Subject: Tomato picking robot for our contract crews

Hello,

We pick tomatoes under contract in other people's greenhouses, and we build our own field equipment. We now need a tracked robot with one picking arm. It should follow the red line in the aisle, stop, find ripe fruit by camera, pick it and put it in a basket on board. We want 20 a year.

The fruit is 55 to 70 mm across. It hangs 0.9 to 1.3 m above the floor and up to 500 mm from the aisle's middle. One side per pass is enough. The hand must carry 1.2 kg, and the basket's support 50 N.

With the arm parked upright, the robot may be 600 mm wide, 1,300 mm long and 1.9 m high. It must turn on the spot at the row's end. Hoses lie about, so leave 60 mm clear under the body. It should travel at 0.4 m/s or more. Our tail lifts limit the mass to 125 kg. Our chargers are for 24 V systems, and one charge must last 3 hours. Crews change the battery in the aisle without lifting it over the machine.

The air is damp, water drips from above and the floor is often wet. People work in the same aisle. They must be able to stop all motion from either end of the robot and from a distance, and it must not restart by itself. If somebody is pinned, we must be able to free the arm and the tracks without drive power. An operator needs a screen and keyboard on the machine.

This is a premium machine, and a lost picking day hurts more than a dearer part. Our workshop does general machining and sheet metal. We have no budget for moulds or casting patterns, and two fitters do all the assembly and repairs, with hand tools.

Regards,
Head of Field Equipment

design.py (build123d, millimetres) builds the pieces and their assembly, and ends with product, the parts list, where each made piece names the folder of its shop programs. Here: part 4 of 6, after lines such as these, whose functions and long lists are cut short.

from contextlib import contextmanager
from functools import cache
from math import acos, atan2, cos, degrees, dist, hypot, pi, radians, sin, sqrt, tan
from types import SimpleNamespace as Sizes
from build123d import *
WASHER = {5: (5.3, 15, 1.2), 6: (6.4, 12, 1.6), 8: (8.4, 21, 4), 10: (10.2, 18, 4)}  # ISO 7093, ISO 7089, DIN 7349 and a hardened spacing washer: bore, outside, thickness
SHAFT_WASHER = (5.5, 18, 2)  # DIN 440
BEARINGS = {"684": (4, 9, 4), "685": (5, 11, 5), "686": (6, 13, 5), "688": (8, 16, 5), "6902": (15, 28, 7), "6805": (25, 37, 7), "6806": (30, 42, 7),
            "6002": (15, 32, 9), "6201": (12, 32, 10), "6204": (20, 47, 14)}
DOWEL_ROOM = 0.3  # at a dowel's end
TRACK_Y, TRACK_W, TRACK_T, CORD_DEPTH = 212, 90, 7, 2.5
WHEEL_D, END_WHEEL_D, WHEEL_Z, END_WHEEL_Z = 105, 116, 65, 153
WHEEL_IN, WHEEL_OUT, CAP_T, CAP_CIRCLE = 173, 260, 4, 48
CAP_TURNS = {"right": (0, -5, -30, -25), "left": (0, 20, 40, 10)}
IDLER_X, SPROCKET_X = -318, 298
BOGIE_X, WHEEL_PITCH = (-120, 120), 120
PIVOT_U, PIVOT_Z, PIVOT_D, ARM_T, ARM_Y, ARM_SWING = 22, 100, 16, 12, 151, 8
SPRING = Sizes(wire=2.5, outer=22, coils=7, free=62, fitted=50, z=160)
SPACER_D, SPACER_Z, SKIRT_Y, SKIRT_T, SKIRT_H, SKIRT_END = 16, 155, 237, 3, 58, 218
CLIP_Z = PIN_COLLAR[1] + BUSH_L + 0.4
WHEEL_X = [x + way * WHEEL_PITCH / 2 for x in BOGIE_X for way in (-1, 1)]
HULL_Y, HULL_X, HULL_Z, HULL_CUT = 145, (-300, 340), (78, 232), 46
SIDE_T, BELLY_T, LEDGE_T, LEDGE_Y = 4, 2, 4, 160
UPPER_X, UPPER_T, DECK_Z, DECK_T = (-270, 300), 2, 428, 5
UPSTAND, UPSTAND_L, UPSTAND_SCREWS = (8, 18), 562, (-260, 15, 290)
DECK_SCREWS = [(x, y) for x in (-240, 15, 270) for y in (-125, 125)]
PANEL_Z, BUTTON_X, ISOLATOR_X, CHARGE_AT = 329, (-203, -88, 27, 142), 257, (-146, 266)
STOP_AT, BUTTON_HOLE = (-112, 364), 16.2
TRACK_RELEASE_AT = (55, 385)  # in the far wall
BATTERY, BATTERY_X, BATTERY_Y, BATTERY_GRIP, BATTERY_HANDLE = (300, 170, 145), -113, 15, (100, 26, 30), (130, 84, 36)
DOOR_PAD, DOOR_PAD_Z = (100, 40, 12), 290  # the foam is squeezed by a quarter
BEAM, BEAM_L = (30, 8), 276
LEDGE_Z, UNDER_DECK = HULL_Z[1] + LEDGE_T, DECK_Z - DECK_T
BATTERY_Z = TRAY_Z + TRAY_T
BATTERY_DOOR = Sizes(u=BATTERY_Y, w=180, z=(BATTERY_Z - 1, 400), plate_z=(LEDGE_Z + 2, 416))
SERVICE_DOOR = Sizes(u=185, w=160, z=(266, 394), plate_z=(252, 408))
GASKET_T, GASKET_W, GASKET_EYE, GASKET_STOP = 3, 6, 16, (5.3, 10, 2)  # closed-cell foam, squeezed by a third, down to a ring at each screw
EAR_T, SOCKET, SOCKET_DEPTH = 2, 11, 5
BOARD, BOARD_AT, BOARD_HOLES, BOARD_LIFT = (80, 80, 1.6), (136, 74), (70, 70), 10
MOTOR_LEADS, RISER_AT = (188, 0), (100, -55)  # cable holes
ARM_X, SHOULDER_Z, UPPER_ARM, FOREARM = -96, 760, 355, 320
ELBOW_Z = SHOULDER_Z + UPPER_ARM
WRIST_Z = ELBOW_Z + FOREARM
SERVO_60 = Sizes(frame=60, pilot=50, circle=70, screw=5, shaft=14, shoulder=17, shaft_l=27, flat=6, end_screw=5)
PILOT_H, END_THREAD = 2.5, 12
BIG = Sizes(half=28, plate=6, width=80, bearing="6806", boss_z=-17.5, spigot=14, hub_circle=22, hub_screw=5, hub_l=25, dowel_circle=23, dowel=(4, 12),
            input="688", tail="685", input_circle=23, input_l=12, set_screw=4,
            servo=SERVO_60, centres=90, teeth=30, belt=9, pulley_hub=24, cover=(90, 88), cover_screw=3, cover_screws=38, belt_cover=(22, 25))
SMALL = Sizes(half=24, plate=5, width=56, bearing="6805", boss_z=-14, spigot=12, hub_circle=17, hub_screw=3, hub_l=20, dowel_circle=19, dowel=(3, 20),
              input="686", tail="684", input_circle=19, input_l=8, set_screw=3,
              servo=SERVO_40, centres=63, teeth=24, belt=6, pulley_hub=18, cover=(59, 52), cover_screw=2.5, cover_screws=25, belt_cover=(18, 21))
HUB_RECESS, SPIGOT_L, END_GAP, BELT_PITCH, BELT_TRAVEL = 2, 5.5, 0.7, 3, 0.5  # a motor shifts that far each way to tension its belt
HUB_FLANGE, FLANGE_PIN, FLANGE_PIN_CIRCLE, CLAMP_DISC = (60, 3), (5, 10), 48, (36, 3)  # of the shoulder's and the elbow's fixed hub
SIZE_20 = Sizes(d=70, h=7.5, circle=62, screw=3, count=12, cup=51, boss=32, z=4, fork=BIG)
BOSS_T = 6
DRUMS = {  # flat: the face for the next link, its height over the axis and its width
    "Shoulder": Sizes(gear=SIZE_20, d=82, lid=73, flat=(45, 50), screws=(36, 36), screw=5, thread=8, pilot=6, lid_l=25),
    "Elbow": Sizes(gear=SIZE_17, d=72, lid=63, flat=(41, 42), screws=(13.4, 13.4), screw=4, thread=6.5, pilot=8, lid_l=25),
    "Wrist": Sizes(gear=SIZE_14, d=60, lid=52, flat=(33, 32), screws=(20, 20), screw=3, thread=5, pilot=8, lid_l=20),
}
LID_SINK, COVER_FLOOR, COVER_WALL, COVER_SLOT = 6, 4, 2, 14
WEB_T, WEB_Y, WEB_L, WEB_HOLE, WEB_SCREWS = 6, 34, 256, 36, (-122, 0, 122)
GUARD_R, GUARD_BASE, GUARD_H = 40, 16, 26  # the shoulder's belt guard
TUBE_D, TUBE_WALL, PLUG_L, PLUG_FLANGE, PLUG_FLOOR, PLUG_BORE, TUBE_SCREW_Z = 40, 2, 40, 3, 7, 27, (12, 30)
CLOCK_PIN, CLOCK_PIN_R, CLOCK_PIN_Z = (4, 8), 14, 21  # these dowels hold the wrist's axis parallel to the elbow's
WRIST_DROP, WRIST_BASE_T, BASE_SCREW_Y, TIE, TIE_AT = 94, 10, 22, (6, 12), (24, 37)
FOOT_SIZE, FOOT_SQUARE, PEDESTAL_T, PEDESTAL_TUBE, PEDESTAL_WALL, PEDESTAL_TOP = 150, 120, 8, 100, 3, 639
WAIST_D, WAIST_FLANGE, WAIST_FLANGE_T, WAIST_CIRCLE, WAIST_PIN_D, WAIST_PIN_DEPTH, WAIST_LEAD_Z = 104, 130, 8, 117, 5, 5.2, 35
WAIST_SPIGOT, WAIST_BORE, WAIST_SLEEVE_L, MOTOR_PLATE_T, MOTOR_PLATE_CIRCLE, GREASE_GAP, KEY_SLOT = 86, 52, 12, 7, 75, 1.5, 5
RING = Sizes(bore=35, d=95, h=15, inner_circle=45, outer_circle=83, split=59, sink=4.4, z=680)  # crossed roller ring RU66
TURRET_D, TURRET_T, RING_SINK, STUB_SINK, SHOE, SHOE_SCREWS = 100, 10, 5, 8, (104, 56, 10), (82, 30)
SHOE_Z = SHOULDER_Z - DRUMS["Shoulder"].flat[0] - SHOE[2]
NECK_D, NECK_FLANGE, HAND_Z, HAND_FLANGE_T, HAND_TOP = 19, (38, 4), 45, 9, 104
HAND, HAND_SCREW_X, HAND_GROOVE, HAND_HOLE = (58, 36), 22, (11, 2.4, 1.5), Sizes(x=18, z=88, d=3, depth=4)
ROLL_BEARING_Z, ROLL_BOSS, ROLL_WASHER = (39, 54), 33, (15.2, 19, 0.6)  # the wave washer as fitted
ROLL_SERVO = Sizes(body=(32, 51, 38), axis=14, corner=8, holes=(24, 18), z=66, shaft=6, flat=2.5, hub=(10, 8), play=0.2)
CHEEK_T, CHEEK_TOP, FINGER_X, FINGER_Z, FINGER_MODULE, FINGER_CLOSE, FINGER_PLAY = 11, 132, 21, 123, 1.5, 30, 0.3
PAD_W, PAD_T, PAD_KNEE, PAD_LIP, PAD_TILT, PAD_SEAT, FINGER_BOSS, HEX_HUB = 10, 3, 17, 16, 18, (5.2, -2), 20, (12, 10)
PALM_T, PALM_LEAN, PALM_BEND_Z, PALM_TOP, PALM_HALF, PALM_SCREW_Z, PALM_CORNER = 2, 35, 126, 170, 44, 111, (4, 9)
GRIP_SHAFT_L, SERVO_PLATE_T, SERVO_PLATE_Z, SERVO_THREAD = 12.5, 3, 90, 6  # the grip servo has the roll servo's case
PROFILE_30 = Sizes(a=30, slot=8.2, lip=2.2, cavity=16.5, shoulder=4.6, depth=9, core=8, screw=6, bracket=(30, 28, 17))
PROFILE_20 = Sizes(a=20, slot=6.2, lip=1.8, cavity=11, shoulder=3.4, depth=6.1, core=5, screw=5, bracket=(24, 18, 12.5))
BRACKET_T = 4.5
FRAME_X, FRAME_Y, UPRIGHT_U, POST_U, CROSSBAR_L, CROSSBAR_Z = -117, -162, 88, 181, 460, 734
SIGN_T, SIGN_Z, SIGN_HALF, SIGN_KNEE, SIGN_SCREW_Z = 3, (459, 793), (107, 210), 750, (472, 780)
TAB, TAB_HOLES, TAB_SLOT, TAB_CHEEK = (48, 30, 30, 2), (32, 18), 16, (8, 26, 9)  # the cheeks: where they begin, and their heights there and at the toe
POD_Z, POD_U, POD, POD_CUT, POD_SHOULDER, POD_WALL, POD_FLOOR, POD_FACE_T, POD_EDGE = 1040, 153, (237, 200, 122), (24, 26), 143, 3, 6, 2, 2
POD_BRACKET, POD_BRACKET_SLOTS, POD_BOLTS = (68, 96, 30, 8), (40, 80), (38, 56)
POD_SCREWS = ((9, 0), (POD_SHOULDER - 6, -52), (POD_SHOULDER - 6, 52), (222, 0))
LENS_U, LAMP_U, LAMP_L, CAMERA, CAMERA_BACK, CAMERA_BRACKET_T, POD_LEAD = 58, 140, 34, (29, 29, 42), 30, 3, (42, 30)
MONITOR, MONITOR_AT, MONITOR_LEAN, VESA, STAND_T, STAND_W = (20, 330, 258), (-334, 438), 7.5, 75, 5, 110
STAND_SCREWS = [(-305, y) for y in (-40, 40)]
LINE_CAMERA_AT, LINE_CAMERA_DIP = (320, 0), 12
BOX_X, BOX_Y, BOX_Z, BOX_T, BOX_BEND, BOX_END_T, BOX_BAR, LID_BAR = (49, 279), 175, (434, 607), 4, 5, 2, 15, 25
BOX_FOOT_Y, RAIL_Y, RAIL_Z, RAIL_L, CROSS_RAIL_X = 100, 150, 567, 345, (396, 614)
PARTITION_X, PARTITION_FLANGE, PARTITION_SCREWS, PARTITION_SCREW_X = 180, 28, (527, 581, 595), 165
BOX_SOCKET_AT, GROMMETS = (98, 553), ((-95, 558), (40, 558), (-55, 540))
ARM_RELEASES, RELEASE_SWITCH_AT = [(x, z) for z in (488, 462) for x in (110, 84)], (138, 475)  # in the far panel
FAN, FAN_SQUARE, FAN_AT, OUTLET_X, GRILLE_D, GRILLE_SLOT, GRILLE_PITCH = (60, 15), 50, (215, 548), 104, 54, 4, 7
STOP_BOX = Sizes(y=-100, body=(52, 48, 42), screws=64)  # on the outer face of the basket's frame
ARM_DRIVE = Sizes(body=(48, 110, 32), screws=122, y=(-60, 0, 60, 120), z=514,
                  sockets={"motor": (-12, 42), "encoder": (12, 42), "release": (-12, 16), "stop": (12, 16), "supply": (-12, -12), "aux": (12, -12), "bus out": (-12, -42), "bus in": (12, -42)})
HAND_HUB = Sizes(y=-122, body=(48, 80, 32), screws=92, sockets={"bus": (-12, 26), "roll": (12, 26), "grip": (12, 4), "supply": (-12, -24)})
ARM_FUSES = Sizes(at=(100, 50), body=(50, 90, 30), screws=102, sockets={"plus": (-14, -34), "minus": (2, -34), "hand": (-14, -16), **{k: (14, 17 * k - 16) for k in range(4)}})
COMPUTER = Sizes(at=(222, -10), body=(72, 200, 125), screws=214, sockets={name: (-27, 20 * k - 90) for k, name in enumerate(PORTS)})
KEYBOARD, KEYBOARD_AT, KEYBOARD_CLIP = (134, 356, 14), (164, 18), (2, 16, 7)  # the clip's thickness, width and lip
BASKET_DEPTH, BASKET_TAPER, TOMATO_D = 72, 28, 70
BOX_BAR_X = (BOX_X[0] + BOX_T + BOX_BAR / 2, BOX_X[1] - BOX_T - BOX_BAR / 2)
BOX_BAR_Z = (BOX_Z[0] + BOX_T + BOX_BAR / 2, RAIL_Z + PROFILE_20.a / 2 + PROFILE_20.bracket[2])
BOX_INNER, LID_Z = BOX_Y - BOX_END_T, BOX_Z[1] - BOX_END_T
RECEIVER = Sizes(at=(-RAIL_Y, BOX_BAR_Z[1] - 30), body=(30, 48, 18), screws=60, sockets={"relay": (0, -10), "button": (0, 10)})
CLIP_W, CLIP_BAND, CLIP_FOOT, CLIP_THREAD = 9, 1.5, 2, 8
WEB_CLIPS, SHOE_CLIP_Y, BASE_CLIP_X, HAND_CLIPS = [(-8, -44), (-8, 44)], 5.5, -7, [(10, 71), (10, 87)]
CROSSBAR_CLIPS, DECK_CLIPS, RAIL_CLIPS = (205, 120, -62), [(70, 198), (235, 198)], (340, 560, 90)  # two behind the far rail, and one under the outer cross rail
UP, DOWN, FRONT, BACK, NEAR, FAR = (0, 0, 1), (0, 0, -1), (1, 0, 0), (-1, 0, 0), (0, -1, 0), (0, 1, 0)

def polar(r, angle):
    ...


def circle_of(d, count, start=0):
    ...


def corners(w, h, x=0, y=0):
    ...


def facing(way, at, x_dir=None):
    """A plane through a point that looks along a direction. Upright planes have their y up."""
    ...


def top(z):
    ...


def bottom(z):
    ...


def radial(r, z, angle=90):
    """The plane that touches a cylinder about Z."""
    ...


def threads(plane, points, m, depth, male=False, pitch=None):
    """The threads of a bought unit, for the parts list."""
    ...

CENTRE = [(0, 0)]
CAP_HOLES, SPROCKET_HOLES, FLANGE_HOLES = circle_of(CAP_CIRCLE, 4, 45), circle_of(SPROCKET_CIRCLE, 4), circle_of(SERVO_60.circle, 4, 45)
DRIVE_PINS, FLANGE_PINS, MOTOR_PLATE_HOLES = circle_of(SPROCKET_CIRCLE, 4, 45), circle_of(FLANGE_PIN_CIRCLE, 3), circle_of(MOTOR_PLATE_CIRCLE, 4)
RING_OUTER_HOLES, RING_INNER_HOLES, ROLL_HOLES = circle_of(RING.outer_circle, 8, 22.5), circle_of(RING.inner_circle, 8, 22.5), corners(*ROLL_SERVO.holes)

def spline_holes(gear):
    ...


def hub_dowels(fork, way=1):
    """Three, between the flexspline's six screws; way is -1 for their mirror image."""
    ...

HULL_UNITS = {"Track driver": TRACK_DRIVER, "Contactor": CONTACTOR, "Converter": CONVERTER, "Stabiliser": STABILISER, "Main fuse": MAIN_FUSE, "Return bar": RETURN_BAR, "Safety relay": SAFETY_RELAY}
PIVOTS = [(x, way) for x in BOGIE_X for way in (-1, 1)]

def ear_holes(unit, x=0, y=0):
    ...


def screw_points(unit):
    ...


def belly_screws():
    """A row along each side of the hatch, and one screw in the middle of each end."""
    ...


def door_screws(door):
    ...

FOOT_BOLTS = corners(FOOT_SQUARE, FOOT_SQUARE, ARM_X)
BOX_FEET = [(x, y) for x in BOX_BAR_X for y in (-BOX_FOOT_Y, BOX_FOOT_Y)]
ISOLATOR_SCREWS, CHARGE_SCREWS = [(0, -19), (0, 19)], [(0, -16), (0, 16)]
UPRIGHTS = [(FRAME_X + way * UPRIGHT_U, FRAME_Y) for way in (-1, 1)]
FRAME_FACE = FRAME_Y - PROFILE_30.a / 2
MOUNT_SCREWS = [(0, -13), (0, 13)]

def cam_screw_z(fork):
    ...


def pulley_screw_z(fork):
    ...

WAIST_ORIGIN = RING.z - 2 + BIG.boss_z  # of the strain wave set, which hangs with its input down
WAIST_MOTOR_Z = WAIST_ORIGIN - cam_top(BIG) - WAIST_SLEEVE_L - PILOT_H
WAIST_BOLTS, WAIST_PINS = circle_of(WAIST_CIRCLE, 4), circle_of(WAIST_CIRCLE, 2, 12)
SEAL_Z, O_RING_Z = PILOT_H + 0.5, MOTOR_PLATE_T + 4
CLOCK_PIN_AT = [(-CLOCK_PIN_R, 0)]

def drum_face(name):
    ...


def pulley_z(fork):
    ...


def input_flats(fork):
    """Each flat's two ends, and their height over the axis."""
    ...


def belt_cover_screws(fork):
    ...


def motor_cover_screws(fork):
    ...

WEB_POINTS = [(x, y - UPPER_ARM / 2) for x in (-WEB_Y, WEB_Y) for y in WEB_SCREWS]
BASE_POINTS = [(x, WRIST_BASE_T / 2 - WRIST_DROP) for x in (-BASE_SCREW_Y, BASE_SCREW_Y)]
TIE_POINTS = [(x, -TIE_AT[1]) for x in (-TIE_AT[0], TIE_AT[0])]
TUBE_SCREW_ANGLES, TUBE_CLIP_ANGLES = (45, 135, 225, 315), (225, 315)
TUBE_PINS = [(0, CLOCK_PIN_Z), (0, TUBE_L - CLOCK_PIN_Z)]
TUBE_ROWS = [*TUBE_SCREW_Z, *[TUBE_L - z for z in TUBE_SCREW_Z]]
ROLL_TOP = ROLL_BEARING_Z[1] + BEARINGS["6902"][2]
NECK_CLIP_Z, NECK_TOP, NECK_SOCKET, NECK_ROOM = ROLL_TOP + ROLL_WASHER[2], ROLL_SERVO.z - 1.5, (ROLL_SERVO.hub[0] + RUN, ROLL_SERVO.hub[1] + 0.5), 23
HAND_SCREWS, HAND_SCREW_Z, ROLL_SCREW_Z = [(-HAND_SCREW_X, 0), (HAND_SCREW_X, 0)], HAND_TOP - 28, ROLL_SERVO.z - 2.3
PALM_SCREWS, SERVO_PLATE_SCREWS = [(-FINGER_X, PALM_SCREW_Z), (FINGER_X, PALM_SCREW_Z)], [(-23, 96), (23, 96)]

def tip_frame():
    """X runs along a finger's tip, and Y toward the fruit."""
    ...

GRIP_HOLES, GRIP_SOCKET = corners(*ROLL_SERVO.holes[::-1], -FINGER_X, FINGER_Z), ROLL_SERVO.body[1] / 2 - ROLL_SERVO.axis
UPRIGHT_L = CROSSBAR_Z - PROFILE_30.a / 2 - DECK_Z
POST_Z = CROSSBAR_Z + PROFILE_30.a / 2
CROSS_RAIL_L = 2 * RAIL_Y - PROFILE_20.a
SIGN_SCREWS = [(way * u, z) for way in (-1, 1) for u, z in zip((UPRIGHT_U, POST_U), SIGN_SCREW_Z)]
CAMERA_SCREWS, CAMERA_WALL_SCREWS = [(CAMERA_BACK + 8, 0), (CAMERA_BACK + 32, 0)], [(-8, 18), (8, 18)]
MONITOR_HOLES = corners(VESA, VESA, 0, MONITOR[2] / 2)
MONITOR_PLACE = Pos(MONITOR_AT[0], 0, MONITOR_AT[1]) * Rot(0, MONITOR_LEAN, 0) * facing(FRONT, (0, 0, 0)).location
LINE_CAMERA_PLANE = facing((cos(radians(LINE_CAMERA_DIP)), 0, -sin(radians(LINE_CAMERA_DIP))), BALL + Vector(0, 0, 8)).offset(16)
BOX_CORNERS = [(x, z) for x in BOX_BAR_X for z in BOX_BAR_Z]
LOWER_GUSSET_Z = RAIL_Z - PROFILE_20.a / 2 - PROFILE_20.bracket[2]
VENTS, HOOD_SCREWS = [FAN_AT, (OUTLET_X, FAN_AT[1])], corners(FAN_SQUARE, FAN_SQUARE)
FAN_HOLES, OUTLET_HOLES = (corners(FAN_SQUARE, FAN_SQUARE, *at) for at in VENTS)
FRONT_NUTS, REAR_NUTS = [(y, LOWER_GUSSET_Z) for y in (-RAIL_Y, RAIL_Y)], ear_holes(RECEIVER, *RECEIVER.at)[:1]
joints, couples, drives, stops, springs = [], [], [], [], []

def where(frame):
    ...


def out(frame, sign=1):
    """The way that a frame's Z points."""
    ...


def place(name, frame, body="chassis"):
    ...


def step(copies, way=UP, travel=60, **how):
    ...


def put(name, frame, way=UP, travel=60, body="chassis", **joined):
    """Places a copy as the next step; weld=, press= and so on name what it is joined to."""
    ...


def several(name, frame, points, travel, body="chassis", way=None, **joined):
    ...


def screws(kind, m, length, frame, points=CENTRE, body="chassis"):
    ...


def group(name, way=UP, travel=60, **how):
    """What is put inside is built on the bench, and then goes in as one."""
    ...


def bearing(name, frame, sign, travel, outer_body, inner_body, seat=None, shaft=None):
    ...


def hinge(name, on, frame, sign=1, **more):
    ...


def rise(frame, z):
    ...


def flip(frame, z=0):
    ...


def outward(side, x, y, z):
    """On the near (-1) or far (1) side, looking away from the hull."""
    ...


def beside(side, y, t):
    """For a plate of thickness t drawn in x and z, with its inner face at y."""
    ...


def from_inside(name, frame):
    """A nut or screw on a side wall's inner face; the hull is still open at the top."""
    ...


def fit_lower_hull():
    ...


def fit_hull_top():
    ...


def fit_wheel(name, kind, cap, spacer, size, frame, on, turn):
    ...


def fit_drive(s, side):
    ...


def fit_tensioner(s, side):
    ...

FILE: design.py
def fit_running_gear(s, side):
    way, wheels = (0, s, 0), {}
    fit_tensioner(s, side)
    for x, lean in PIVOTS:
        pin = outward(s, x + lean * PIVOT_U, HULL_Y, PIVOT_Z)
        put("Pivot pin", pin, way, 25)
        from_inside("Lock nut M12", flip(pin, -SIDE_T))
    spacers = []
    for x in WHEEL_X:
        spacers.append(put("Spacer", outward(s, x, HULL_Y, SPACER_Z), way, 20))
        from_inside("Cap screw M8x16", flip(outward(s, x, HULL_Y, SPACER_Z), -SIDE_T))
    sprocket = fit_drive(s, side)
    for k, x in enumerate(BOGIE_X):
        with group(f"{side} bogie {k + 1}", way, 110):
            for n, lean in enumerate((-1, 1), 2 * k):
                name, pivot = f"{side} arm {n + 1}", outward(s, x + lean * PIVOT_U, ARM_Y, PIVOT_Z)
                middle = facing((0, -lean, 0), (x + lean * PIVOT_U, s * (ARM_Y + ARM_T / 2), PIVOT_Z))
                if lean > 0:
                    spring = put("Bogie spring", facing(FRONT, (x - SPRING.fitted / 2, s * (ARM_Y + ARM_T / 2), SPRING.z)), FRONT, 20)
                    ends = [[f"{side} arm {2 * k + i + 1}", (x + (i - 0.5) * SPRING.fitted, s * (ARM_Y + ARM_T / 2), SPRING.z)] for i in (0, 1)]
                    springs.append({"copy": spring, "from": ends[0], "to": ends[1]})
                with group(name, FRONT, 40):
                    arm = put("Wheel arm", rise(middle, -ARM_T / 2), body=name)
                    put("Pivot bush", rise(pivot, -3), (0, -s, 0), 25, name, press=arm)
                    put("Wheel axle", outward(s, WHEEL_X[n], WHEEL_IN, WHEEL_Z), way, 20, name, press=arm)
                hinge(name, "chassis", middle, range=[0, ARM_SWING])
                stops.extend({"joint": name, "at": at, "between": [arm, spacers[n]]} for at in (0, ARM_SWING))
        for n, lean in enumerate((-1, 1), 2 * k):
            put("E-clip 12", outward(s, x + lean * PIVOT_U, HULL_Y + CLIP_Z, PIVOT_Z) * Rot(0, 0, -90 * s), DOWN, 25)
        for n in (2 * k, 2 * k + 1):
            name = f"{side} wheel {n + 1}"
            wheels[name] = fit_wheel(name, "Road wheel", "Wheel cap", "Wheel spacer", "6201", outward(s, WHEEL_X[n], WHEEL_IN, WHEEL_Z), f"{side} arm {n + 1}", CAP_TURNS[side][n])
    wheels[f"{side} idler"] = fit_wheel(f"{side} idler", "Idler", "Idler cap", "Idler spacer", "6002", outward(s, IDLER_X, WHEEL_IN, END_WHEEL_Z), "chassis", 0)
    track = place("Track", facing(NEAR, (0, s * TRACK_Y, 0)))
    step([track], in_place="wound")  # a closed loop, laid over the wheels while the idler is slid forward
    # The track runs round and carries the robot along the floor
    couples.extend({"follows": name, "drive": f"{side} drive", "between": [hub, sprocket], "belt": track} for name, hub in wheels.items())
    put("Side plate", beside(s, SKIRT_Y, SKIRT_T), way, 30)
    for x in WHEEL_X:
        screws("Button", 8, 16, outward(s, x, SKIRT_Y + SKIRT_T, SPACER_Z))


def fit_electrics():
    deck = top(LEDGE_Z)
    put("Cable entry", Pos(*MOTOR_LEADS, LEDGE_Z), UP, 15, snap="Hull top-1")
    for name, unit in HULL_UNITS.items():
        put(name, Pos(*unit.at, LEDGE_Z))
        screws("Cap", 4, 6, deck.offset(EAR_T), screw_points(unit))
    several("Board spacer", deck, corners(*BOARD_HOLES, *BOARD_AT), 10)
    put("Power board", Pos(*BOARD_AT, LEDGE_Z + BOARD_LIFT))
    screws("Cap", 3, 6, deck.offset(BOARD_LIFT + BOARD[2]), corners(*BOARD_HOLES, *BOARD_AT))


def fit_buttons(name, wall, points):
    """In a 2 mm wall, with their nuts behind it."""
    several(name, wall, points, 35)
    several("Button nut", flip(wall, -UPPER_T), [(x, -z) for x, z in points], 35)


def fit_gasket(name, on, face, screw_points):
    """Stuck onto a face; its eyes keep the stop rings."""
    put(name, face, out(face), 10, glue=on)
    several("Gasket stop", face, screw_points, 10)


def fit_upper_hull():
    wall = facing(NEAR, (0, -HULL_Y, 0))
    with group("upper hull", UP, 120):
        hull = put("Upper hull", Pos())
        several("Deck beam", top(UNDER_DECK - UPPER_T - BEAM[1]), [(ARM_X + way * FOOT_SQUARE / 2, 0) for way in (-1, 1)], 200, way=DOWN, weld=hull)
        rear = put("Rear wall", Plane.YZ.offset(UPPER_X[0]), BACK, 20, weld=hull)
        put("Front wall", Plane.YZ.offset(UPPER_X[1] - UPPER_T), FRONT, 20, weld=hull)
        several("Clinch nut M6", bottom(UNDER_DECK - UPPER_T), [(x, -y) for x, y in DECK_SCREWS], 20, press=hull)
        several("Clinch nut M5", Plane.YZ.offset(UPPER_X[0] + UPPER_T), door_screws(BATTERY_DOOR), 10, press=rear)
        several("Clinch nut M5", Plane.XZ.offset(UPPER_T - HULL_Y), door_screws(SERVICE_DOOR), 10, press=hull)
        for name, door, on, face in (("Battery gasket", BATTERY_DOOR, rear, facing(BACK, (UPPER_X[0], 0, 0))), ("Service gasket", SERVICE_DOOR, hull, facing(FAR, (0, HULL_Y, 0)))):
            fit_gasket(name, on, face.location * Pos(-2 * door.u, 0), door_screws(door))
        fit_buttons("Momentary button", wall, [(BUTTON_X[0], PANEL_Z)])
        fit_buttons("Push button", wall, [(x, PANEL_Z) for x in BUTTON_X[1:]])
        fit_buttons("Guarded button", facing(FAR, (0, HULL_Y, 0)), [(-TRACK_RELEASE_AT[0], TRACK_RELEASE_AT[1])])
        stop = facing(BACK, (UPPER_X[0], *STOP_AT))
        put("Stop button", stop, BACK, 50)
        put("Stop button nut", flip(stop, -UPPER_T), FRONT, 50)
        for name, at, holes in (("Isolator", wall.location * Pos(ISOLATOR_X, PANEL_Z), ISOLATOR_SCREWS), ("Charging socket", wall.location * Pos(*CHARGE_AT) * Rot(0, 0, 90), CHARGE_SCREWS)):
            put(name, at, FAR, 20)
            screws("Button", 3, 6, at, holes)
    for s in (-1, 1):
        screws("Button", 5, 10, outward(s, 0, HULL_Y, LEDGE_Z + UPSTAND[1] / 2), [(x, 0) for x in UPSTAND_SCREWS])
    with group("deck", UP, 20):
        put("Deck", top(UNDER_DECK))
        put("Cable gland", Pos(*RISER_AT, DECK_Z), UP, 20)
        put("Gland nut", flip(Pos(*RISER_AT, UNDER_DECK)), DOWN, 15)
    screws("Sunk", 6, 12, top(DECK_Z), DECK_SCREWS)


def fit_battery():
    """The battery slides in last, through its door. Then the doors and the belly's hatch are closed."""
    gap = GASKET_STOP[2]
    rear, far = Plane.YZ.offset(UPPER_X[0] - gap), Plane.XZ.offset(-HULL_Y - gap)
    put("Battery", Pos(BATTERY_X, BATTERY_Y, BATTERY_Z), BACK, BATTERY[0] + 90, rests="Battery tray-1")
    with group("battery door", BACK, 20):
        door = put("Battery door", rear.offset(-UPPER_T))
        put("Battery pad", rear.location * Pos(BATTERY_Y, DOOR_PAD_Z), FRONT, 10, glue=door)
    put("Service door", far.offset(-UPPER_T), FAR, 20)
    for door, wall in ((BATTERY_DOOR, facing(BACK, (UPPER_X[0], 0, 0))), (SERVICE_DOOR, facing(FAR, (0, HULL_Y, 0)))):
        screws("Button", 5, 10, wall.offset(gap + UPPER_T), [(-u, z) for u, z in door_screws(door)])
    put("Belly hatch", top(HULL_Z[0] - BELLY_T), DOWN, 20)
    screws("Button", 5, 8, bottom(HULL_Z[0] - BELLY_T), belly_screws())


def set_screw(fork, frame, flat, z, body):
    length = 1.5 * fork.set_screw if fork is BIG else 4
    screws("Set", fork.set_screw, round(length), where(frame) * radial(flat + length, z).location, body=body)


HARD_DOWEL = "Dowel {}x{}".format(*BIG.dowel)


def fit_flexspline(name, fork, frame, way, body):
    """Its dowels are pressed into it on the bench, with an anvil under its boss."""
    start = fork.boss_z - BOSS_T - DOWEL_ROOM if fork is BIG else DOWEL_ROOM - fork.half - fork.plate
    with group(f"{name.lower()} cup", way, 60):
        cup = put(f"{name} flexspline", frame, body=body)
        several("Dowel {}x{}".format(*fork.dowel), rise(frame, start), hub_dowels(fork), 15, body, out(frame, -1), press=cup)
    return cup


def fit_waist():
    """The reducer is built first, and its wave generator goes in last, on the motor."""
    axis = Pos(ARM_X, 0, 0)
    gear = flip(axis, WAIST_ORIGIN)
    motor, cam_face, sleeve_z = rise(axis, WAIST_MOTOR_Z) * Rot(0, 0, 180), WAIST_ORIGIN - SIZE_20.z, WAIST_MOTOR_Z + PILOT_H
    with group("pedestal", UP, 30):
        foot = put("Pedestal foot", rise(axis, DECK_Z))
        tube = put("Pedestal tube", rise(axis, DECK_Z + PEDESTAL_T), weld=foot)
        plate = put("Pedestal top", rise(axis, PEDESTAL_TOP - PEDESTAL_T), weld=tube)
    screws("Cap", 8, 25, top(DECK_Z + PEDESTAL_T), FOOT_BOLTS)
    put("Grommet", facing(FRONT, (ARM_X + PEDESTAL_TUBE / 2, 0, DECK_Z + PEDESTAL_T + WAIST_LEAD_Z)), FRONT, 15, snap=tube)
    several("Dowel 5x10", rise(axis, PEDESTAL_TOP - 5), WAIST_PINS, 15, press=plate)
    ring, face = rise(axis, RING.z), rise(axis, WAIST_MOTOR_Z)
    with group("waist drive", UP, 170):
        put("Waist housing", rise(axis, PEDESTAL_TOP))
        put("Waist circular spline", gear, UP, 50)
        screws("Cap", 3, 16, rise(axis, cam_face), spline_holes(SIZE_20))
        cup = fit_flexspline("Waist", BIG, gear, UP, "waist")
        step([place("Roller ring outer", ring), place("Roller ring inner", ring, "waist")], UP, 20)
        screws("Cap", 4, 20, rise(ring, RING.h - RING.sink), RING_OUTER_HOLES)
        flange = put("Waist flange", rise(ring, RING.h), UP, 30, "waist")
        screws("Cap", 4, 16, rise(axis, SHOE_Z - RING_SINK), RING_INNER_HOLES, "waist")
        screws("Cap", BIG.hub_screw, 25, rise(axis, SHOE_Z - STUB_SINK), circle_of(BIG.hub_circle, 6), "waist")
        with group("waist motor", DOWN, 35):
            servo = place("Servo 200 W", motor), place("Servo 200 W shaft", motor, "waist rotor")
            step(servo)
            with group("waist motor plate", UP, 35):
                seat = put("Waist motor plate", face)
                put("Shaft seal", rise(face, SEAL_Z), DOWN, 15, press=seat)
                step([place("O-ring", rise(face, O_RING_Z))], in_place="opened")
            screws("Sunk", 5, 16, rise(face, MOTOR_PLATE_T), FLANGE_HOLES)
            put("Waist sleeve", rise(axis, sleeve_z), UP, 30, "waist rotor")
            cam = put("Waist wave generator", gear, UP, 25, "waist rotor")
            put("Shaft washer", rise(axis, cam_face), UP, 10, "waist rotor")
            screws("Cap", SERVO_60.end_screw, 12, rise(axis, cam_face + SHAFT_WASHER[2]), body="waist rotor")
            set_screw(BIG, gear, SERVO_60.flat, cam_screw_z(BIG), "waist rotor")
        screws("Cap", 4, 16, flip(face), MOTOR_PLATE_HOLES)
    screws("Cap", 6, 16, rise(axis, PEDESTAL_TOP + WAIST_FLANGE_T), WAIST_BOLTS)
    put("Dowel 6x24", rise(axis, SHOE_Z - 9), UP, 15, "waist", press=flange)
    hinge("waist", "chassis", ring, range=[-150, 150])
    hinge("waist rotor", "chassis", motor)
    couples.append({"follows": "waist rotor", "drive": "waist", "ratio": -100, "between": [cam, cup], "unit": True})
    drives.append({"joint": "waist", "by": servo, "rated": 40, "peak": 107, "speed": 60, "brake": True})


def fit_drum(name, frame, plates, link):
    """A drum with its reducer, bearings and hubs. plates: the body of the fork; link: the body of the drum."""
    d, rotor = DRUMS[name], f"{name.lower()} input"
    g, f = d.gear, d.gear.fork
    small, inward, width, small_width = "Wrist " if f is SMALL else "", out(frame, -1), BEARINGS[f.bearing][2], BEARINGS[f.input][2]
    named = lambda piece: (small + piece).capitalize()
    shell = put(f"{name} drum", frame, body=link)
    _, ring = bearing(f.bearing, rise(frame, 1 - f.half), -1, 12, link, plates, shell)
    hub = put(named("fixed hub"), frame, inward, 25, plates, press=ring)
    if f is BIG:
        several("Dowel {}x{}".format(*FLANGE_PIN), flip(frame, -f.half), FLANGE_PINS, 15, plates, press=hub)
    cup = fit_flexspline(name, f, frame, out(frame), plates)
    spline = put(f"{name} circular spline", frame, out(frame), 30, link)
    with group(f"{name.lower()} lid", out(frame), 50):
        cover = put(f"{name} lid", frame, body=link)
        _, ring = bearing(f.bearing, rise(frame, f.half - 1 - width), 1, 12, link, plates, cover)
        hub = put(named("input hub"), frame, out(frame), 15, plates, press=ring)
        _, ring = bearing(f.input, rise(frame, f.half + HUB_RECESS - small_width), 1, 15, plates, rotor, hub)
        with group(f"{name.lower()} cam", inward, 50):
            shaft = put(named("input shaft"), frame, body=rotor, press=ring)
            cam = put(f"{name} wave generator", frame, inward, 40, rotor)
            set_screw(f, frame, input_flats(f)[1], cam_screw_z(f), rotor)
            bearing(f.tail, rise(frame, f.boss_z + SPIGOT_L - BEARINGS[f.tail][2]), -1, 10, plates, rotor, shaft=shaft)
    screws("Cap", g.screw, d.lid_l, rise(frame, f.half - END_GAP - LID_SINK), spline_holes(g), link)
    return cam, cup, spline


def hub_screws(fork, frame, body, belt):
    outer = fork.half + fork.plate
    if belt:
        screws("Button", 3, fork.input_l, rise(frame, outer), circle_of(fork.input_circle, 4, 45), body)
        return
    if fork is BIG:
        put("Clamp disc", flip(frame, -outer), out(frame, -1), 10, body)
        outer += CLAMP_DISC[1]
    screws("Cap", fork.hub_screw, fork.hub_l, flip(frame, -outer), circle_of(fork.hub_circle, 6), body)


def fit_belt_drive(name, frame, plates, power, gear, ratio, rating):
    """Motor, pulleys, belt and covers of a fork joint. ratio: of the input against the fork; rating: 0.7 of the geared motor's torques, or the reducer's if less, and the speed."""
    f, joint = DRUMS[name].gear.fork, name.lower()
    small, rotor, shaft, outer = "Wrist " if f is SMALL else "", f"{joint} motor", f"{joint} input", f.half + f.plate
    named = lambda piece: (small + piece).capitalize()
    motor = frame * Pos(0, -f.centres) * Rot(0, 0, 90)
    servo = place(f"Servo {power}", rise(motor, f.half), plates), place(f"Servo {power} shaft", rise(motor, f.half), rotor)
    step(servo, out(frame, -1), 100)
    screws("Button", f.servo.screw, 2 * f.servo.screw, rise(motor, outer - f.plate / 2), circle_of(f.servo.circle, 4, 45), plates)
    put(named("input sleeve"), rise(frame, f.half + HUB_RECESS), out(frame), 30, shaft)
    pulleys = []
    for kind, at, flat, body in (("input pulley", frame, input_flats(f)[1], shaft), ("motor pulley", motor, f.servo.flat, rotor)):
        pulleys.append(put(named(kind), rise(at, pulley_z(f)), out(frame), 25, body))
        set_screw(f, at, flat, pulley_z(f) + pulley_screw_z(f), body)
    belt = place(named("belt"), rise(frame, pulley_z(f) + 1.5), plates)
    step([belt], in_place="wound")  # a closed loop, pushed on together with the pulleys
    lift = GUARD_BASE if name == "Shoulder" else 0
    if lift:
        put("Guard frame", rise(frame, outer), out(frame), 30, plates)
    put(f"{name} belt cover", rise(frame, outer + lift), out(frame), 30, plates)
    screws("Cap", 3, 25 if lift else 8, rise(frame, outer + lift + COVER_FLOOR), belt_cover_screws(f), plates)
    tail = flip(frame * Pos(0, -f.centres), -outer)
    put(named("motor cover"), tail, out(tail), f.cover[1], plates)
    screws("Cap", f.cover_screw, 8, rise(tail, COVER_FLOOR), motor_cover_screws(f), plates)
    hinge(shaft, plates, frame)
    hinge(rotor, plates, motor)
    couples.append({"follows": shaft, "drive": joint, "ratio": ratio, "between": [gear[0], gear[1 if plates == joint else 2]], "unit": True})
    couples.append({"follows": rotor, "drive": shaft, "between": pulleys[::-1], "belt": belt})
    drives.append({"joint": joint, "by": servo, **dict(zip(("rated", "peak", "speed"), rating)), "brake": True})


SHOULDER = Plane((ARM_X, 0, SHOULDER_Z), FAR, BACK).location
ELBOW, WRIST = (Plane((ARM_X, 0, z), FAR, FRONT).location for z in (ELBOW_Z, WRIST_Z))
HAND_AT = Pos(ARM_X, 0, WRIST_Z)


def fit_arm():
    shoe = Pos(ARM_X, 0, SHOE_Z)
    with group("shoulder drum", UP, 30):
        shoulder = fit_drum("Shoulder", SHOULDER, "shoulder", "waist")
        put("Shoulder foot", shoe, DOWN, 20, "waist")
        screws("Sunk", 5, 16, flip(shoe), corners(*DRUMS["Shoulder"].screws[::-1]), "waist")
    screws("Sunk", 5, 16, rise(shoe, SHOE[2]), corners(*SHOE_SCREWS), "waist")
    hinge("shoulder", "waist", SHOULDER, range=[-35, 95])
    put("Arm plate", rise(SHOULDER, BIG.half), BACK, 40, "shoulder")
    hub_screws(BIG, SHOULDER, "shoulder", True)
    several("Arm web", facing(NEAR, (ARM_X, 0, SHOULDER_Z + UPPER_ARM / 2)), [(0, 0, -WEB_Y), (0, 0, WEB_Y)], 30, "shoulder", FRONT)
    screws("Button", 3, 12, rise(SHOULDER, BIG.half + BIG.plate), WEB_POINTS, "shoulder")
    plug, pin = ELBOW * drum_face("Elbow").location, "Dowel {}x{}".format(*CLOCK_PIN)
    with group("elbow drum", FRONT, 30):
        elbow = fit_drum("Elbow", ELBOW, "shoulder", "elbow")
        several(pin, rise(plug, -CLOCK_PIN[1] / 2), CLOCK_PIN_AT, 10, "elbow", press="Elbow drum-1")
        put("Tube plug", plug, UP, 15, "elbow")
        screws("Cap", 4, 12, rise(plug, PLUG_FLOOR), corners(*DRUMS["Elbow"].screws), "elbow")
    hub_screws(BIG, ELBOW, "shoulder", False)
    hinge("elbow", "shoulder", ELBOW, -1, range=[-120, 120])
    put("Arm plate", rise(ELBOW, BIG.half), FRONT, 40, "shoulder")
    hub_screws(BIG, ELBOW, "shoulder", True)
    hub_screws(BIG, SHOULDER, "shoulder", False)
    screws("Button", 3, 12, rise(ELBOW, BIG.half + BIG.plate), WEB_POINTS, "shoulder")
    fit_belt_drive("Shoulder", SHOULDER, "shoulder", "200 W", shoulder, -121, (52, 113, 60))
    fit_belt_drive("Elbow", ELBOW, "shoulder", "100 W", elbow, -101, (22, 66, 90))

    tube, base = rise(plug, PLUG_FLANGE), rise(HAND_AT, -WRIST_DROP)
    forearm, upper_plug = put("Forearm tube", tube, UP, 40, "elbow"), flip(base) * Rot(0, 0, 90)
    with group("wrist base", UP, 40):
        seat = put("Wrist base", base, body="elbow")
        several(pin, rise(upper_plug, -CLOCK_PIN[1] / 2), CLOCK_PIN_AT, 10, "elbow", press=seat)
        put("Tube plug", upper_plug, DOWN, 15, "elbow")
        screws("Cap", 4, 16, rise(upper_plug, PLUG_FLOOR), corners(*DRUMS["Elbow"].screws), "elbow")
    several(pin, tube * radial(TUBE_D / 2 - CLOCK_PIN[1], 0, 180).location, TUBE_PINS, 12, "elbow", press=forearm)
    for angle in TUBE_SCREW_ANGLES:  # two of the holes are left for cable clips
        rows = [z for z in TUBE_ROWS if z != TUBE_SCREW_Z[1] or angle not in TUBE_CLIP_ANGLES]
        screws("Button", 4, 8, tube * radial(TUBE_D / 2, 0, angle).location, [(0, z) for z in rows], "elbow")
    for name, at in (("Wrist belt plate", WRIST), ("Wrist motor plate", WRIST * Rot(0, 180, 0))):
        put(name, rise(at, SMALL.half), out(at), 20, "elbow")
        screws("Button", 4, 12, rise(at, SMALL.half + SMALL.plate), BASE_POINTS, "elbow")
        if at is WRIST:
            several("Wrist tie", WRIST, TIE_POINTS, 20, "elbow", BACK)
            with group("wrist drum", BACK, 40):
                wrist = fit_drum("Wrist", WRIST, "elbow", "wrist")
                put("Neck", HAND_AT, UP, 15, "wrist")
                screws("Sunk", 3, 8, rise(HAND_AT, DRUMS["Wrist"].flat[0] + NECK_FLANGE[1]), corners(*DRUMS["Wrist"].screws), "wrist")
        screws("Button", 3, 12, rise(at, SMALL.half + SMALL.plate), TIE_POINTS, "elbow")
        hub_screws(SMALL, WRIST, "elbow", at is WRIST)
    hinge("wrist", "elbow", WRIST, -1, range=[-100, 100])
    fit_belt_drive("Wrist", WRIST, "elbow", "50 W", wrist, -101, (8, 28, 120))

def fit_hand():
    at = lambda plane: HAND_AT * where(plane)
    (low, high), hub_z = ROLL_BEARING_Z, NECK_TOP - ROLL_SERVO.hub[1]
    with group("hand flange", UP, 30):
        flange = put("Hand flange", HAND_AT, body="roll")
        bearing("6902", rise(HAND_AT, low), 1, 25, "roll", "wrist", flange)
        between = rise(HAND_AT, low + BEARINGS["6902"][2])
        put("Outer roll spacer", between, UP, 20, "roll")
        put("Inner roll spacer", between, UP, 20, "wrist")
        bearing("6902", rise(HAND_AT, high), 1, 15, "roll", "wrist", flange)
    put("Wave washer", rise(HAND_AT, ROLL_TOP), UP, 10, "wrist")
    step([place("Circlip 15", rise(HAND_AT, NECK_CLIP_Z), "wrist")], in_place="opened")
    put("Roll hub", rise(HAND_AT, hub_z) * Rot(0, 0, 180), UP, 15, "wrist")
    with group("hand body", UP, 30):
        body = put("Hand body", HAND_AT, body="roll")
        motor = place("Roll servo", rise(HAND_AT, ROLL_SERVO.z), "roll"), place("Roll servo shaft", flip(HAND_AT, ROLL_SERVO.z), "wrist")
        step(motor, UP, 85)
        screws("Cap", 2.5, 6, flip(HAND_AT, ROLL_SCREW_Z), ROLL_HOLES, "roll")
    several("Cap screw M4x30", rise(HAND_AT, HAND_SCREW_Z), HAND_SCREWS, 100, "roll")
    for way, length in ((-1, 20), (1, 35)):
        put(f"Dowel 5x{length}", at(facing(FAR, (way * FINGER_X, -HAND[1] / 2, FINGER_Z))), FAR, 20, "roll", press=body)
    hinge("roll", "wrist", rise(HAND_AT, high), range=[-180, 180])
    drives.append({"joint": "roll", "by": motor, "rated": 2, "peak": 3, "speed": 180})
    fingers = []
    for name, joint, way in (("Idle finger", "idle finger", 1), ("Driven finger", "grip", -1)):
        pivot = at(facing((0, -way, 0), (way * FINGER_X, 0, FINGER_Z)))
        with group(joint, FAR, 40):
            fingers.append(put(name, pivot, body=joint))
            for flank in (-1, 1):
                pad = pivot * tip_frame() * Pos(0, PAD_SEAT[1], flank * PAD_SEAT[0]) * Rot(-flank * PAD_TILT, 0, 0) * Pos(0, 0, (flank - 1) * PAD_W / 2)
                put("Finger pad", pad, out(pivot * tip_frame() * facing(FAR, (0, 0, 0)).location), 10, joint, glue=fingers[-1])
        hinge(joint, "roll", pivot, **({"range": [0, FINGER_CLOSE]} if way < 0 else {}))
    couples.append({"follows": "idle finger", "drive": "grip", "ratio": 1, "between": fingers})
    put("Hex hub", rise(pivot, HAND[1] / 2 - FINGER_PLAY - HEX_HUB[1]), FAR, 15, "grip")
    rear = HAND[1] / 2 + SERVO_PLATE_T
    shaft_at = (-FINGER_X, rear, FINGER_Z)
    with group("grip servo", FAR, 25):
        put("Servo plate", at(Plane.XZ.offset(-rear)), body="roll")
        servo = place("Grip servo", at(facing(FAR, shaft_at, UP)), "roll"), place("Grip servo shaft", at(facing(NEAR, shaft_at)), "grip")
        step(servo, FAR, 25)
        screws("Cap", 2.5, 8, at(Plane.XZ.offset(SERVO_PLATE_T - rear)), GRIP_HOLES, "roll")
    screws("Button", 3, 8, at(facing(FAR, (0, rear, 0))), SERVO_PLATE_SCREWS, "roll")
    drives.append({"joint": "grip", "by": servo, "rated": 2, "peak": 3, "speed": 60})  # a third and a half of stall; rated, each finger presses 16 N
    palm = at(facing(NEAR, (0, -HAND[1] / 2, 0)))
    put("Palm", palm, NEAR, 15, "roll")
    screws("Button", 3, 8, rise(palm, PALM_T), PALM_SCREWS, "roll")


def fit_pod(way, pod_name):
    post = facing((way, 0, 0), (FRAME_X + way * (POST_U + PROFILE_30.a / 2), FRAME_Y, POD_Z))
    shelf = Plane(post.origin, (way, 0, 0), DOWN)
    shell = facing(NEAR, (FRAME_X + way * POD_U, FRAME_Y + POD[1] / 2 - POD_FACE_T, POD_Z + POD[2] / 2)).location
    face = rise(shell, -POD_FACE_T) * Rot(0, 0, 90 - 90 * way)
    base = (shell * Pos(way * LENS_U, -CAMERA[1] / 2)).position
    with group(pod_name.lower(), (way, 0, 0), 40):
        housing = put(pod_name, shell)
        put("Grommet", facing(DOWN, (FRAME_X + way * (POD_U + POD_LEAD[0]), FRAME_Y + POD_LEAD[1], POD_Z)), DOWN, 15, snap=housing)
        put("Pod bracket", shelf, DOWN, 20)
        screws("Button", 5, 25, shelf.offset(POD_BRACKET[3]), [(x, 0) for x in POD_BOLTS])
        several("Washer M5", flip(shelf, -POD_FLOOR), [(x, 0) for x in POD_BOLTS], 14)
        several("Lock nut M5", flip(shelf, -POD_FLOOR - WASHER[5][2]), [(x, 0) for x in POD_BOLTS], 14)
        with group(pod_name.lower() + " face", FAR, 90):
            put("Pod face", face)
            with group(pod_name.lower() + " camera", NEAR, 20):
                put("Camera bracket", Plane(base, NEAR, DOWN))
                put("Camera", Plane(base, NEAR, UP))
                screws("Cap", 3, 8, Plane(base, NEAR, DOWN).offset(CAMERA_BRACKET_T), CAMERA_SCREWS)
            screws("Button", 3, 5, facing(FAR, base + Vector(0, POD_FACE_T, 0)), [(x, -z) for x, z in CAMERA_WALL_SCREWS])
            put("Lamp", flip(face * Pos(LAMP_U, 0)), FAR, 40)
            put("Lamp nut", face * Pos(LAMP_U, 0, POD_FACE_T), NEAR, 40)
        screws("Tapping", 2.9, 9.5, flip(face), POD_SCREWS)
    screws("Button", 6, 16, post.offset(POD_BRACKET[3]), [(0, -z) for z in POD_BRACKET_SLOTS])


def fit_frame():
    p, front = PROFILE_30, facing(NEAR, (FRAME_X, FRAME_FACE, 0))
    for x, y in UPRIGHTS:
        put("Upright", Pos(x, y, DECK_Z))
        screws("Cap", 8, 25, bottom(UNDER_DECK), [(x, -y)])
        for z in (DECK_Z + TAB_HOLES[1], SIGN_SCREW_Z[0]):
            put("Slot nut M6", facing(NEAR, (x, FRAME_FACE, z)), UP, UPRIGHT_L)
        put("Foot tab", Plane((x, FRAME_FACE, DECK_Z), NEAR, UP), NEAR, 20)
        screws("Button", 5, 8, top(DECK_Z + TAB[3]), [(x, FRAME_FACE - TAB_HOLES[0])])
        screws("Button", 6, 10, facing(NEAR, (x, FRAME_FACE - TAB[3], DECK_Z + TAB_HOLES[1])))
    put("Crossbar", Plane((FRAME_X - CROSSBAR_L / 2, FRAME_Y, CROSSBAR_Z), UP, FRONT))
    screws("Cap", 8, 50, top(POST_Z), UPRIGHTS)
    for way, pod_name in ((-1, "Rear pod"), (1, "Front pod")):
        x, side = FRAME_X + way * POST_U, (way, 0, 0)
        outer = x + way * p.a / 2
        put("Post", Pos(x, FRAME_Y, POST_Z))
        screws("Cap", 8, 50, bottom(POST_Z - p.a), [(x, -FRAME_Y)])
        put("Slot nut M6", facing(NEAR, (x, FRAME_FACE, SIGN_SCREW_Z[1])), UP, POD_Z - POST_Z)
        for z in (POST_Z + p.bracket[2], *[POD_Z - z for z in POD_BRACKET_SLOTS[::-1]]):
            put("Slot nut M6", facing(side, (outer, FRAME_Y, z)), UP, POD_Z - z + 15)
        flat = Plane((outer + way * p.bracket[2], FRAME_Y, POST_Z), FAR, UP)
        put("Corner bracket 30", Plane((outer, FRAME_Y, POST_Z), side, UP), side, 40)
        screws("Button", 6, 12, flat.offset(BRACKET_T))
        screws("Button", 6, 12, facing(side, (outer, FRAME_Y, POST_Z + p.bracket[2])).offset(BRACKET_T))
        fit_pod(way, pod_name)
    put("Sign", front, NEAR, 20)
    screws("Button", 6, 10, front.offset(SIGN_T), SIGN_SCREWS)
    put("Monitor stand", Pos())
    screws("Cap", 5, 10, top(DECK_Z + STAND_T), STAND_SCREWS)
    put("Monitor", MONITOR_PLACE, BACK, 20)
    screws("Cap", 4, 12, rise(MONITOR_PLACE, STAND_T), MONITOR_HOLES)
    mount = Pos(*LINE_CAMERA_AT, DECK_Z)
    put("Ball head", mount)
    screws("Cap", 4, 8, rise(mount, 4), MOUNT_SCREWS)
    put("Line camera", mount * LINE_CAMERA_PLANE.location, out(LINE_CAMERA_PLANE), 15)


STOP_BOX_SEAT = facing(FRONT, (CROSS_RAIL_X[1] + PROFILE_20.a / 2, STOP_BOX.y, RAIL_Z), DOWN)


def fit_box():
    floor, p = top(BOX_Z[0] + BOX_T), PROFILE_20
    near, far = facing(NEAR, (0, -BOX_Y, 0)), facing(FAR, (0, BOX_Y, 0))
    front, rear = facing(FRONT, (BOX_X[1], 0, 0)), facing(BACK, (BOX_X[0], 0, 0))
    several("Box foot", top(DECK_Z), BOX_FEET, 15)
    put("Box floor", top(BOX_Z[0]))
    several("Box bar", Plane.XZ, [(x, BOX_BAR_Z[0]) for x in BOX_BAR_X], 20, way=UP)
    screws("Cap", 5, 30, floor.offset(BOX_BAR), BOX_FEET)
    for name, unit in (("Computer", COMPUTER), ("Arm fuses", ARM_FUSES)):
        put(name, Pos(*unit.at, BOX_Z[0] + BOX_T))
        screws("Cap", 4, 6, floor.offset(EAR_T), screw_points(unit))
    with group("near panel", NEAR, 360):
        put("Near panel", near.offset(-BOX_END_T))
        put("Box socket", near.location * Pos(*BOX_SOCKET_AT), NEAR, 25)
        put("Socket nut", flip(near.location * Pos(*BOX_SOCKET_AT), -BOX_END_T), FAR, 25)
        several("Lid bar", Plane.XZ, [(x, BOX_BAR_Z[1]) for x in BOX_BAR_X], 20, way=FAR)
        with group("drive wall", FAR, 20):
            put("Partition", Pos())
            for name, unit, y in (*[("Arm drive", ARM_DRIVE, y) for y in ARM_DRIVE.y], ("Hand hub", HAND_HUB, HAND_HUB.y)):
                seat = facing(BACK, (PARTITION_X, y, ARM_DRIVE.z))
                put(name, seat, BACK, 20)
                screws("Cap", 4, 6, seat.offset(EAR_T), ear_holes(unit))
        screws("Button", 4, 6, near, [(PARTITION_SCREW_X, z) for z in PARTITION_SCREWS])
        screws("Button", 4, 10, near, [(x, BOX_BAR_Z[1]) for x in BOX_BAR_X])
    screws("Button", 4, 10, near, [(x, BOX_BAR_Z[0]) for x in BOX_BAR_X])
    with group("box front", FRONT, 20):
        wall = put("Box front", front.offset(-BOX_T))
        several("Clinch nut M5", flip(front, -BOX_T), [(y, -z) for y, z in FRONT_NUTS], 10, press=wall)
    with group("box rear", BACK, 20):
        wall = put("Box rear", Plane.YZ.offset(BOX_X[0]))
        several("Clinch nut M5", Plane.YZ.offset(BOX_X[0] + BOX_T), REAR_NUTS, 10, press=wall)
    several("Cable entry", rear, [(-y, z) for y, z in GROMMETS], 15, snap=wall)
    put("Stop receiver", rear.location * Pos(-RECEIVER.at[0], RECEIVER.at[1]), BACK, 20)
    for length, point in zip((8, 12), ear_holes(RECEIVER, -RECEIVER.at[0], RECEIVER.at[1])):
        screws("Button", 5, length, rear.offset(EAR_T), [point])
    screws("Button", 5, 12, rear, [(-RAIL_Y, BOX_BAR_Z[1]), (-RAIL_Y, BOX_BAR_Z[0]), (RAIL_Y, BOX_BAR_Z[0])])
    screws("Button", 5, 12, front, [(y, BOX_BAR_Z[0]) for y in (-RAIL_Y, RAIL_Y)])
    with group("far panel", FAR, 30):
        panel = put("Far panel", Plane.XZ.offset(-BOX_Y))
        several("Clinch nut M4", Plane.XZ.offset(-BOX_INNER), OUTLET_HOLES, 10, press=panel)
        put("Fan", facing(NEAR, (FAN_AT[0], BOX_INNER, FAN_AT[1])), NEAR, 20)
        for k, (x, z) in enumerate(VENTS):
            vent = facing(FAR, (x, BOX_Y, z))
            with group(f"hood {k + 1}", FAR, 20):
                put("Rain hood", vent)
                put("Filter mat", vent, NEAR, 15)
            screws("Cap", 4, 12, vent.offset(COVER_FLOOR), HOOD_SCREWS)
        fit_buttons("Guarded button", far, [(-x, z) for x, z in ARM_RELEASES])
        fit_buttons("Turning switch", far, [(-RELEASE_SWITCH_AT[0], RELEASE_SWITCH_AT[1])])
    screws("Button", 4, 10, far, [(-x, z) for x, z in BOX_CORNERS])
    screws("Button", 4, 6, far, [(-PARTITION_SCREW_X, z) for z in PARTITION_SCREWS])
    with group("basket frame", FRONT, 30):
        rails = []
        for s in (-1, 1):
            rails.append(put("Basket rail", Plane((BOX_X[1], s * RAIL_Y, RAIL_Z), FAR, FRONT), FAR, 20))
            if s < 0:
                rails += several("Cross rail", facing(FAR, (0, -CROSS_RAIL_L / 2, RAIL_Z)), [(-x, 0) for x in CROSS_RAIL_X], 20)
                several("Slot nut M5", STOP_BOX_SEAT, ear_holes(STOP_BOX), CROSS_RAIL_L, way=FAR)
                put("Slot nut M4", clip_seats()["cross rail"][2], FAR, 70)
            else:
                for name in ("rail 2", "rail 1"):
                    put("Slot nut M4", clip_seats()[name][2], BACK, RAIL_L)
            screws("Button", 5, 30, outward(s, 0, RAIL_Y + p.a / 2, RAIL_Z), [(x, 0) for x in CROSS_RAIL_X])
            for way in (-1, 1):
                corner = Plane((BOX_X[1], s * RAIL_Y, RAIL_Z + way * p.a / 2), FRONT, (0, 0, way))
                slot = corner.location * Pos(p.bracket[2], 0) * Rot(0, 0, 90)
                put("Slot nut M5", slot, BACK, 25)
                put("Corner bracket 20", corner, (0, 0, way), 20)
                screws("Button", 5, 10, rise(slot, BRACKET_T))
    screws("Button", 5, 16, front.offset(BRACKET_T), [(y, BOX_BAR_Z[1]) for y in (-RAIL_Y, RAIL_Y)])
    screws("Button", 5, 12, front.offset(BRACKET_T), [(y, LOWER_GUSSET_Z) for y in (-RAIL_Y, RAIL_Y)])
    put("Stop box", STOP_BOX_SEAT, FRONT, 15)
    screws("Button", 5, 10, STOP_BOX_SEAT.offset(BRACKET_T), ear_holes(STOP_BOX))
    with group("box lid", UP, 20):
        cover = put("Box lid", top(LID_Z))
        fit_gasket("Lid gasket", cover, bottom(LID_Z), BOX_FEET)
    put("Keyboard", Pos(*KEYBOARD_AT, BOX_Z[1]), rests=cover)
    for x, y in BOX_FEET:
        put("Keyboard clip", Pos(x, y, BOX_Z[1]) * Rot(0, 0, 180 if x > KEYBOARD_AT[0] else 0), UP, 30)
    screws("Button", 4, 12, top(BOX_Z[1] + KEYBOARD_CLIP[0]), BOX_FEET)
    rim = Pos(sum(CROSS_RAIL_X) / 2, 0, RAIL_Z + p.a / 2)
    basket = put("Basket", rim, UP, 90, rests=rails)
    pitch, layer = TOMATO_D + 1, rise(rim, 2 - BASKET_DEPTH + TOMATO_D / 2)
    low = several("Tomato", layer, [(i * pitch / 2, j * pitch) for j in (-1, 0, 1) for i in (-1, 1)], 90, rests=basket)
    for k in (0, 1):
        put("Tomato", layer * Pos(0, (k - 0.5) * pitch, sqrt(TOMATO_D**2 - pitch**2 / 2)), UP, 70, rests=low[2 * k : 2 * k + 4])


def clip_seats():
    """Each cable clip's size and body, and its plane: the screw at the origin, and the hoop toward X."""
    end, web, middle = ARM_X + SHOE[0] / 2, WEB_Y + WEB_T / 2, SHOULDER_Z + UPPER_ARM / 2
    tube_z = ELBOW_Z + DRUMS["Elbow"].flat[0] + PLUG_FLANGE + TUBE_SCREW_Z[1]
    on_tube = lambda angle, turn: Plane(Vector(ARM_X, 0, tube_z) + Vector(*polar(TUBE_D / 2, angle)), (*polar(1, angle + turn), 0), (*polar(1, angle), 0))
    on_web = lambda k, side, way: Plane((ARM_X + WEB_CLIPS[k][0], side * web, middle + WEB_CLIPS[k][1]), way, (0, side, 0))
    on_crossbar = lambda k, way: Plane((FRAME_X + CROSSBAR_CLIPS[k], FRAME_Y + PROFILE_30.a / 2, CROSSBAR_Z), way, FAR)
    return {
        "turret, thick": (15, "waist", Plane((end, SHOE_CLIP_Y, SHOE_Z + SHOE[2] / 2), FAR, FRONT)),
        "turret, thin": (10, "waist", Plane((end, -SHOE_CLIP_Y, SHOE_Z + SHOE[2] / 2), NEAR, FRONT)),
        "far web, low": (13, "shoulder", on_web(0, 1, FRONT)),
        "far web, high": (13, "shoulder", on_web(1, 1, BACK)),
        "near web, low": (9, "shoulder", on_web(0, -1, BACK)),
        "near web, high": (9, "shoulder", on_web(1, -1, BACK)),
        "forearm, thick": (7, "elbow", on_tube(135, 90)),
        "forearm, thin": (8, "elbow", on_tube(225, 90)),
        "wrist base": (8, "elbow", Plane((ARM_X + BASE_CLIP_X, -SMALL.width / 2, WRIST_Z - WRIST_DROP + WRIST_BASE_T / 2), FRONT, NEAR)),
        **{name: (4, "roll", Plane((ARM_X - HAND[0] / 2, y, WRIST_Z + z), way, BACK)) for name, (y, z), way in zip(("hand, low", "hand, high"), HAND_CLIPS, (DOWN, UP))},
        "front post": (11, "chassis", on_crossbar(0, BACK)),
        "crossbar, front": (11, "chassis", on_crossbar(1, UP)),
        "crossbar, rear": (11, "chassis", on_crossbar(2, UP)),
        **{f"deck {k + 1}": (8, "chassis", Plane((*at, DECK_Z), NEAR, UP)) for k, at in enumerate(DECK_CLIPS)},
        **{f"rail {k + 1}": (5, "chassis", Plane((x, RAIL_Y + PROFILE_20.a / 2, RAIL_Z), DOWN, FAR)) for k, x in enumerate(RAIL_CLIPS[:2])},
        "cross rail": (5, "chassis", Plane((CROSS_RAIL_X[1], RAIL_CLIPS[2], RAIL_Z - PROFILE_20.a / 2), FRONT, DOWN)),
    }


def fit_clips():
    for name, (d, body, seat) in clip_seats().items():
        put(f"Cable clip {d}", seat, out(seat), 12, body)
        screws("Cap", 4, 10 if name.startswith("forearm") else 6 if "rail" in name else 8, seat.offset(CLIP_FOOT), body=body)


def lay_out():
    fit_lower_hull()
    fit_running_gear(-1, "right")
    fit_running_gear(1, "left")
    fit_hull_top()
    fit_electrics()
    fit_upper_hull()
    fit_waist()
    fit_arm()
    fit_hand()
    fit_box()
    fit_frame()
    fit_clips()
    fit_battery()


# ================================================================ parts list
STEEL, ALLOY, BENDING_ALLOY = "mild steel S235", "aluminium 6061-T6", "aluminium 5052-H32"
BLUE = "#4b8fd2 paint"
MADE = {  # material and finish: pieces
    (STEEL, "black paint"): ("Belly", "Hull side", "Hull top", "Top lug", "Upstand", "Sill", "Tray bar", "Battery tray", "Tensioner lug", "Slider guide", "Nut plate", "Jacking bar", "Upper hull", "Front wall", "Rear wall", "Deck beam",
                             "Battery door", "Service door", "Wheel arm", "Idler slider", "Side plate", "Pedestal foot", "Pedestal tube", "Pedestal top", "Monitor stand"),
    (STEEL, BLUE): ("Pod bracket",),
    ("alloy steel 42CrMo4", "blackened steel"): ("Wheel axle", "Idler axle", "Pivot pin", "Fixed hub"),  # from quenched and tempered bar
    ("steel C45", "blackened steel"): ("Sprocket shaft", "Input shaft", "Wrist input shaft"),
    ("stainless steel 304", "stainless steel"): ("End washer", "Clamp disc"),
    ("spring steel", "blackened steel"): ("Bogie spring",),
    ("acetal (POM)", "black plastic"): ("Road wheel", "Idler", "Sprocket"),
    (ALLOY, "black anodised"): ("Wheel cap", "Idler cap", "Sprocket hub", "Spacer", "Bearing housing", "Arm web", "Forearm tube"),
    (ALLOY, "dark grey anodised"): ("Arm plate",),
    (ALLOY, "aluminium"): ("Waist housing", "Waist motor plate", "Shoulder foot", "Shoulder drum", "Shoulder lid", "Elbow drum", "Elbow lid", "Wrist drum", "Wrist lid", "Input hub", "Wrist fixed hub", "Wheel spacer", "Idler spacer",
                           "Wrist input hub", "Tube plug", "Wrist base", "Wrist tie", "Wrist belt plate", "Wrist motor plate", "Hand flange", "Hand body", "Servo plate", "Box bar", "Lid bar", "Crossbar"),
    ("aluminium 7075-T6", "aluminium"): ("Neck", "Waist flange"),
    ("aluminium 6063-T6", "aluminium"): ("Upright", "Post", "Basket rail", "Cross rail"),
    (BENDING_ALLOY, "aluminium"): ("Palm", "Foot tab", "Camera bracket", "Box floor", "Partition", "Keyboard clip"),
    (BENDING_ALLOY, "black paint"): ("Deck", "Belly hatch"),
    (BENDING_ALLOY, "white paint"): ("Box front", "Box rear", "Box lid", "Near panel", "Far panel"),
    (BENDING_ALLOY, BLUE): ("Pod face",),
    ("PA12", BLUE): ("Front pod", "Rear pod"),
    ("PA12", "#dcdcde plastic"): ("Motor cover", "Wrist motor cover", "Shoulder belt cover", "Elbow belt cover", "Wrist belt cover", "Driven finger", "Idle finger", "Rain hood"),
    ("PA12", "black plastic"): ("Guard frame",),
    ("acrylic", "white plastic"): ("Sign",),
    ("rubber NR", "light grey rubber"): ("Finger pad",),
    ("foam", "light grey rubber"): ("Lid gasket",),
    ("foam", "black rubber"): ("Battery gasket", "Service gasket"),
    ("FR4", "green plastic"): ("Power board",),
}


def unit(name, finish, grams, material="steel", *tapped, **more):
    return {"bought": name, "finish": finish, "grams": round(grams, 1), "material": material, **({"threads": sum(tapped, [])} if tapped else {}), **more}


def panel_thread(m, pitch, length):
    return threads(top(0), CENTRE, m, length, True, pitch)


def panel_nut(m, pitch, height, grams):
    return unit(f"panel nut M{m}x{pitch}", "steel", grams, "brass", threads(top(height), CENTRE, m, height, pitch=pitch))
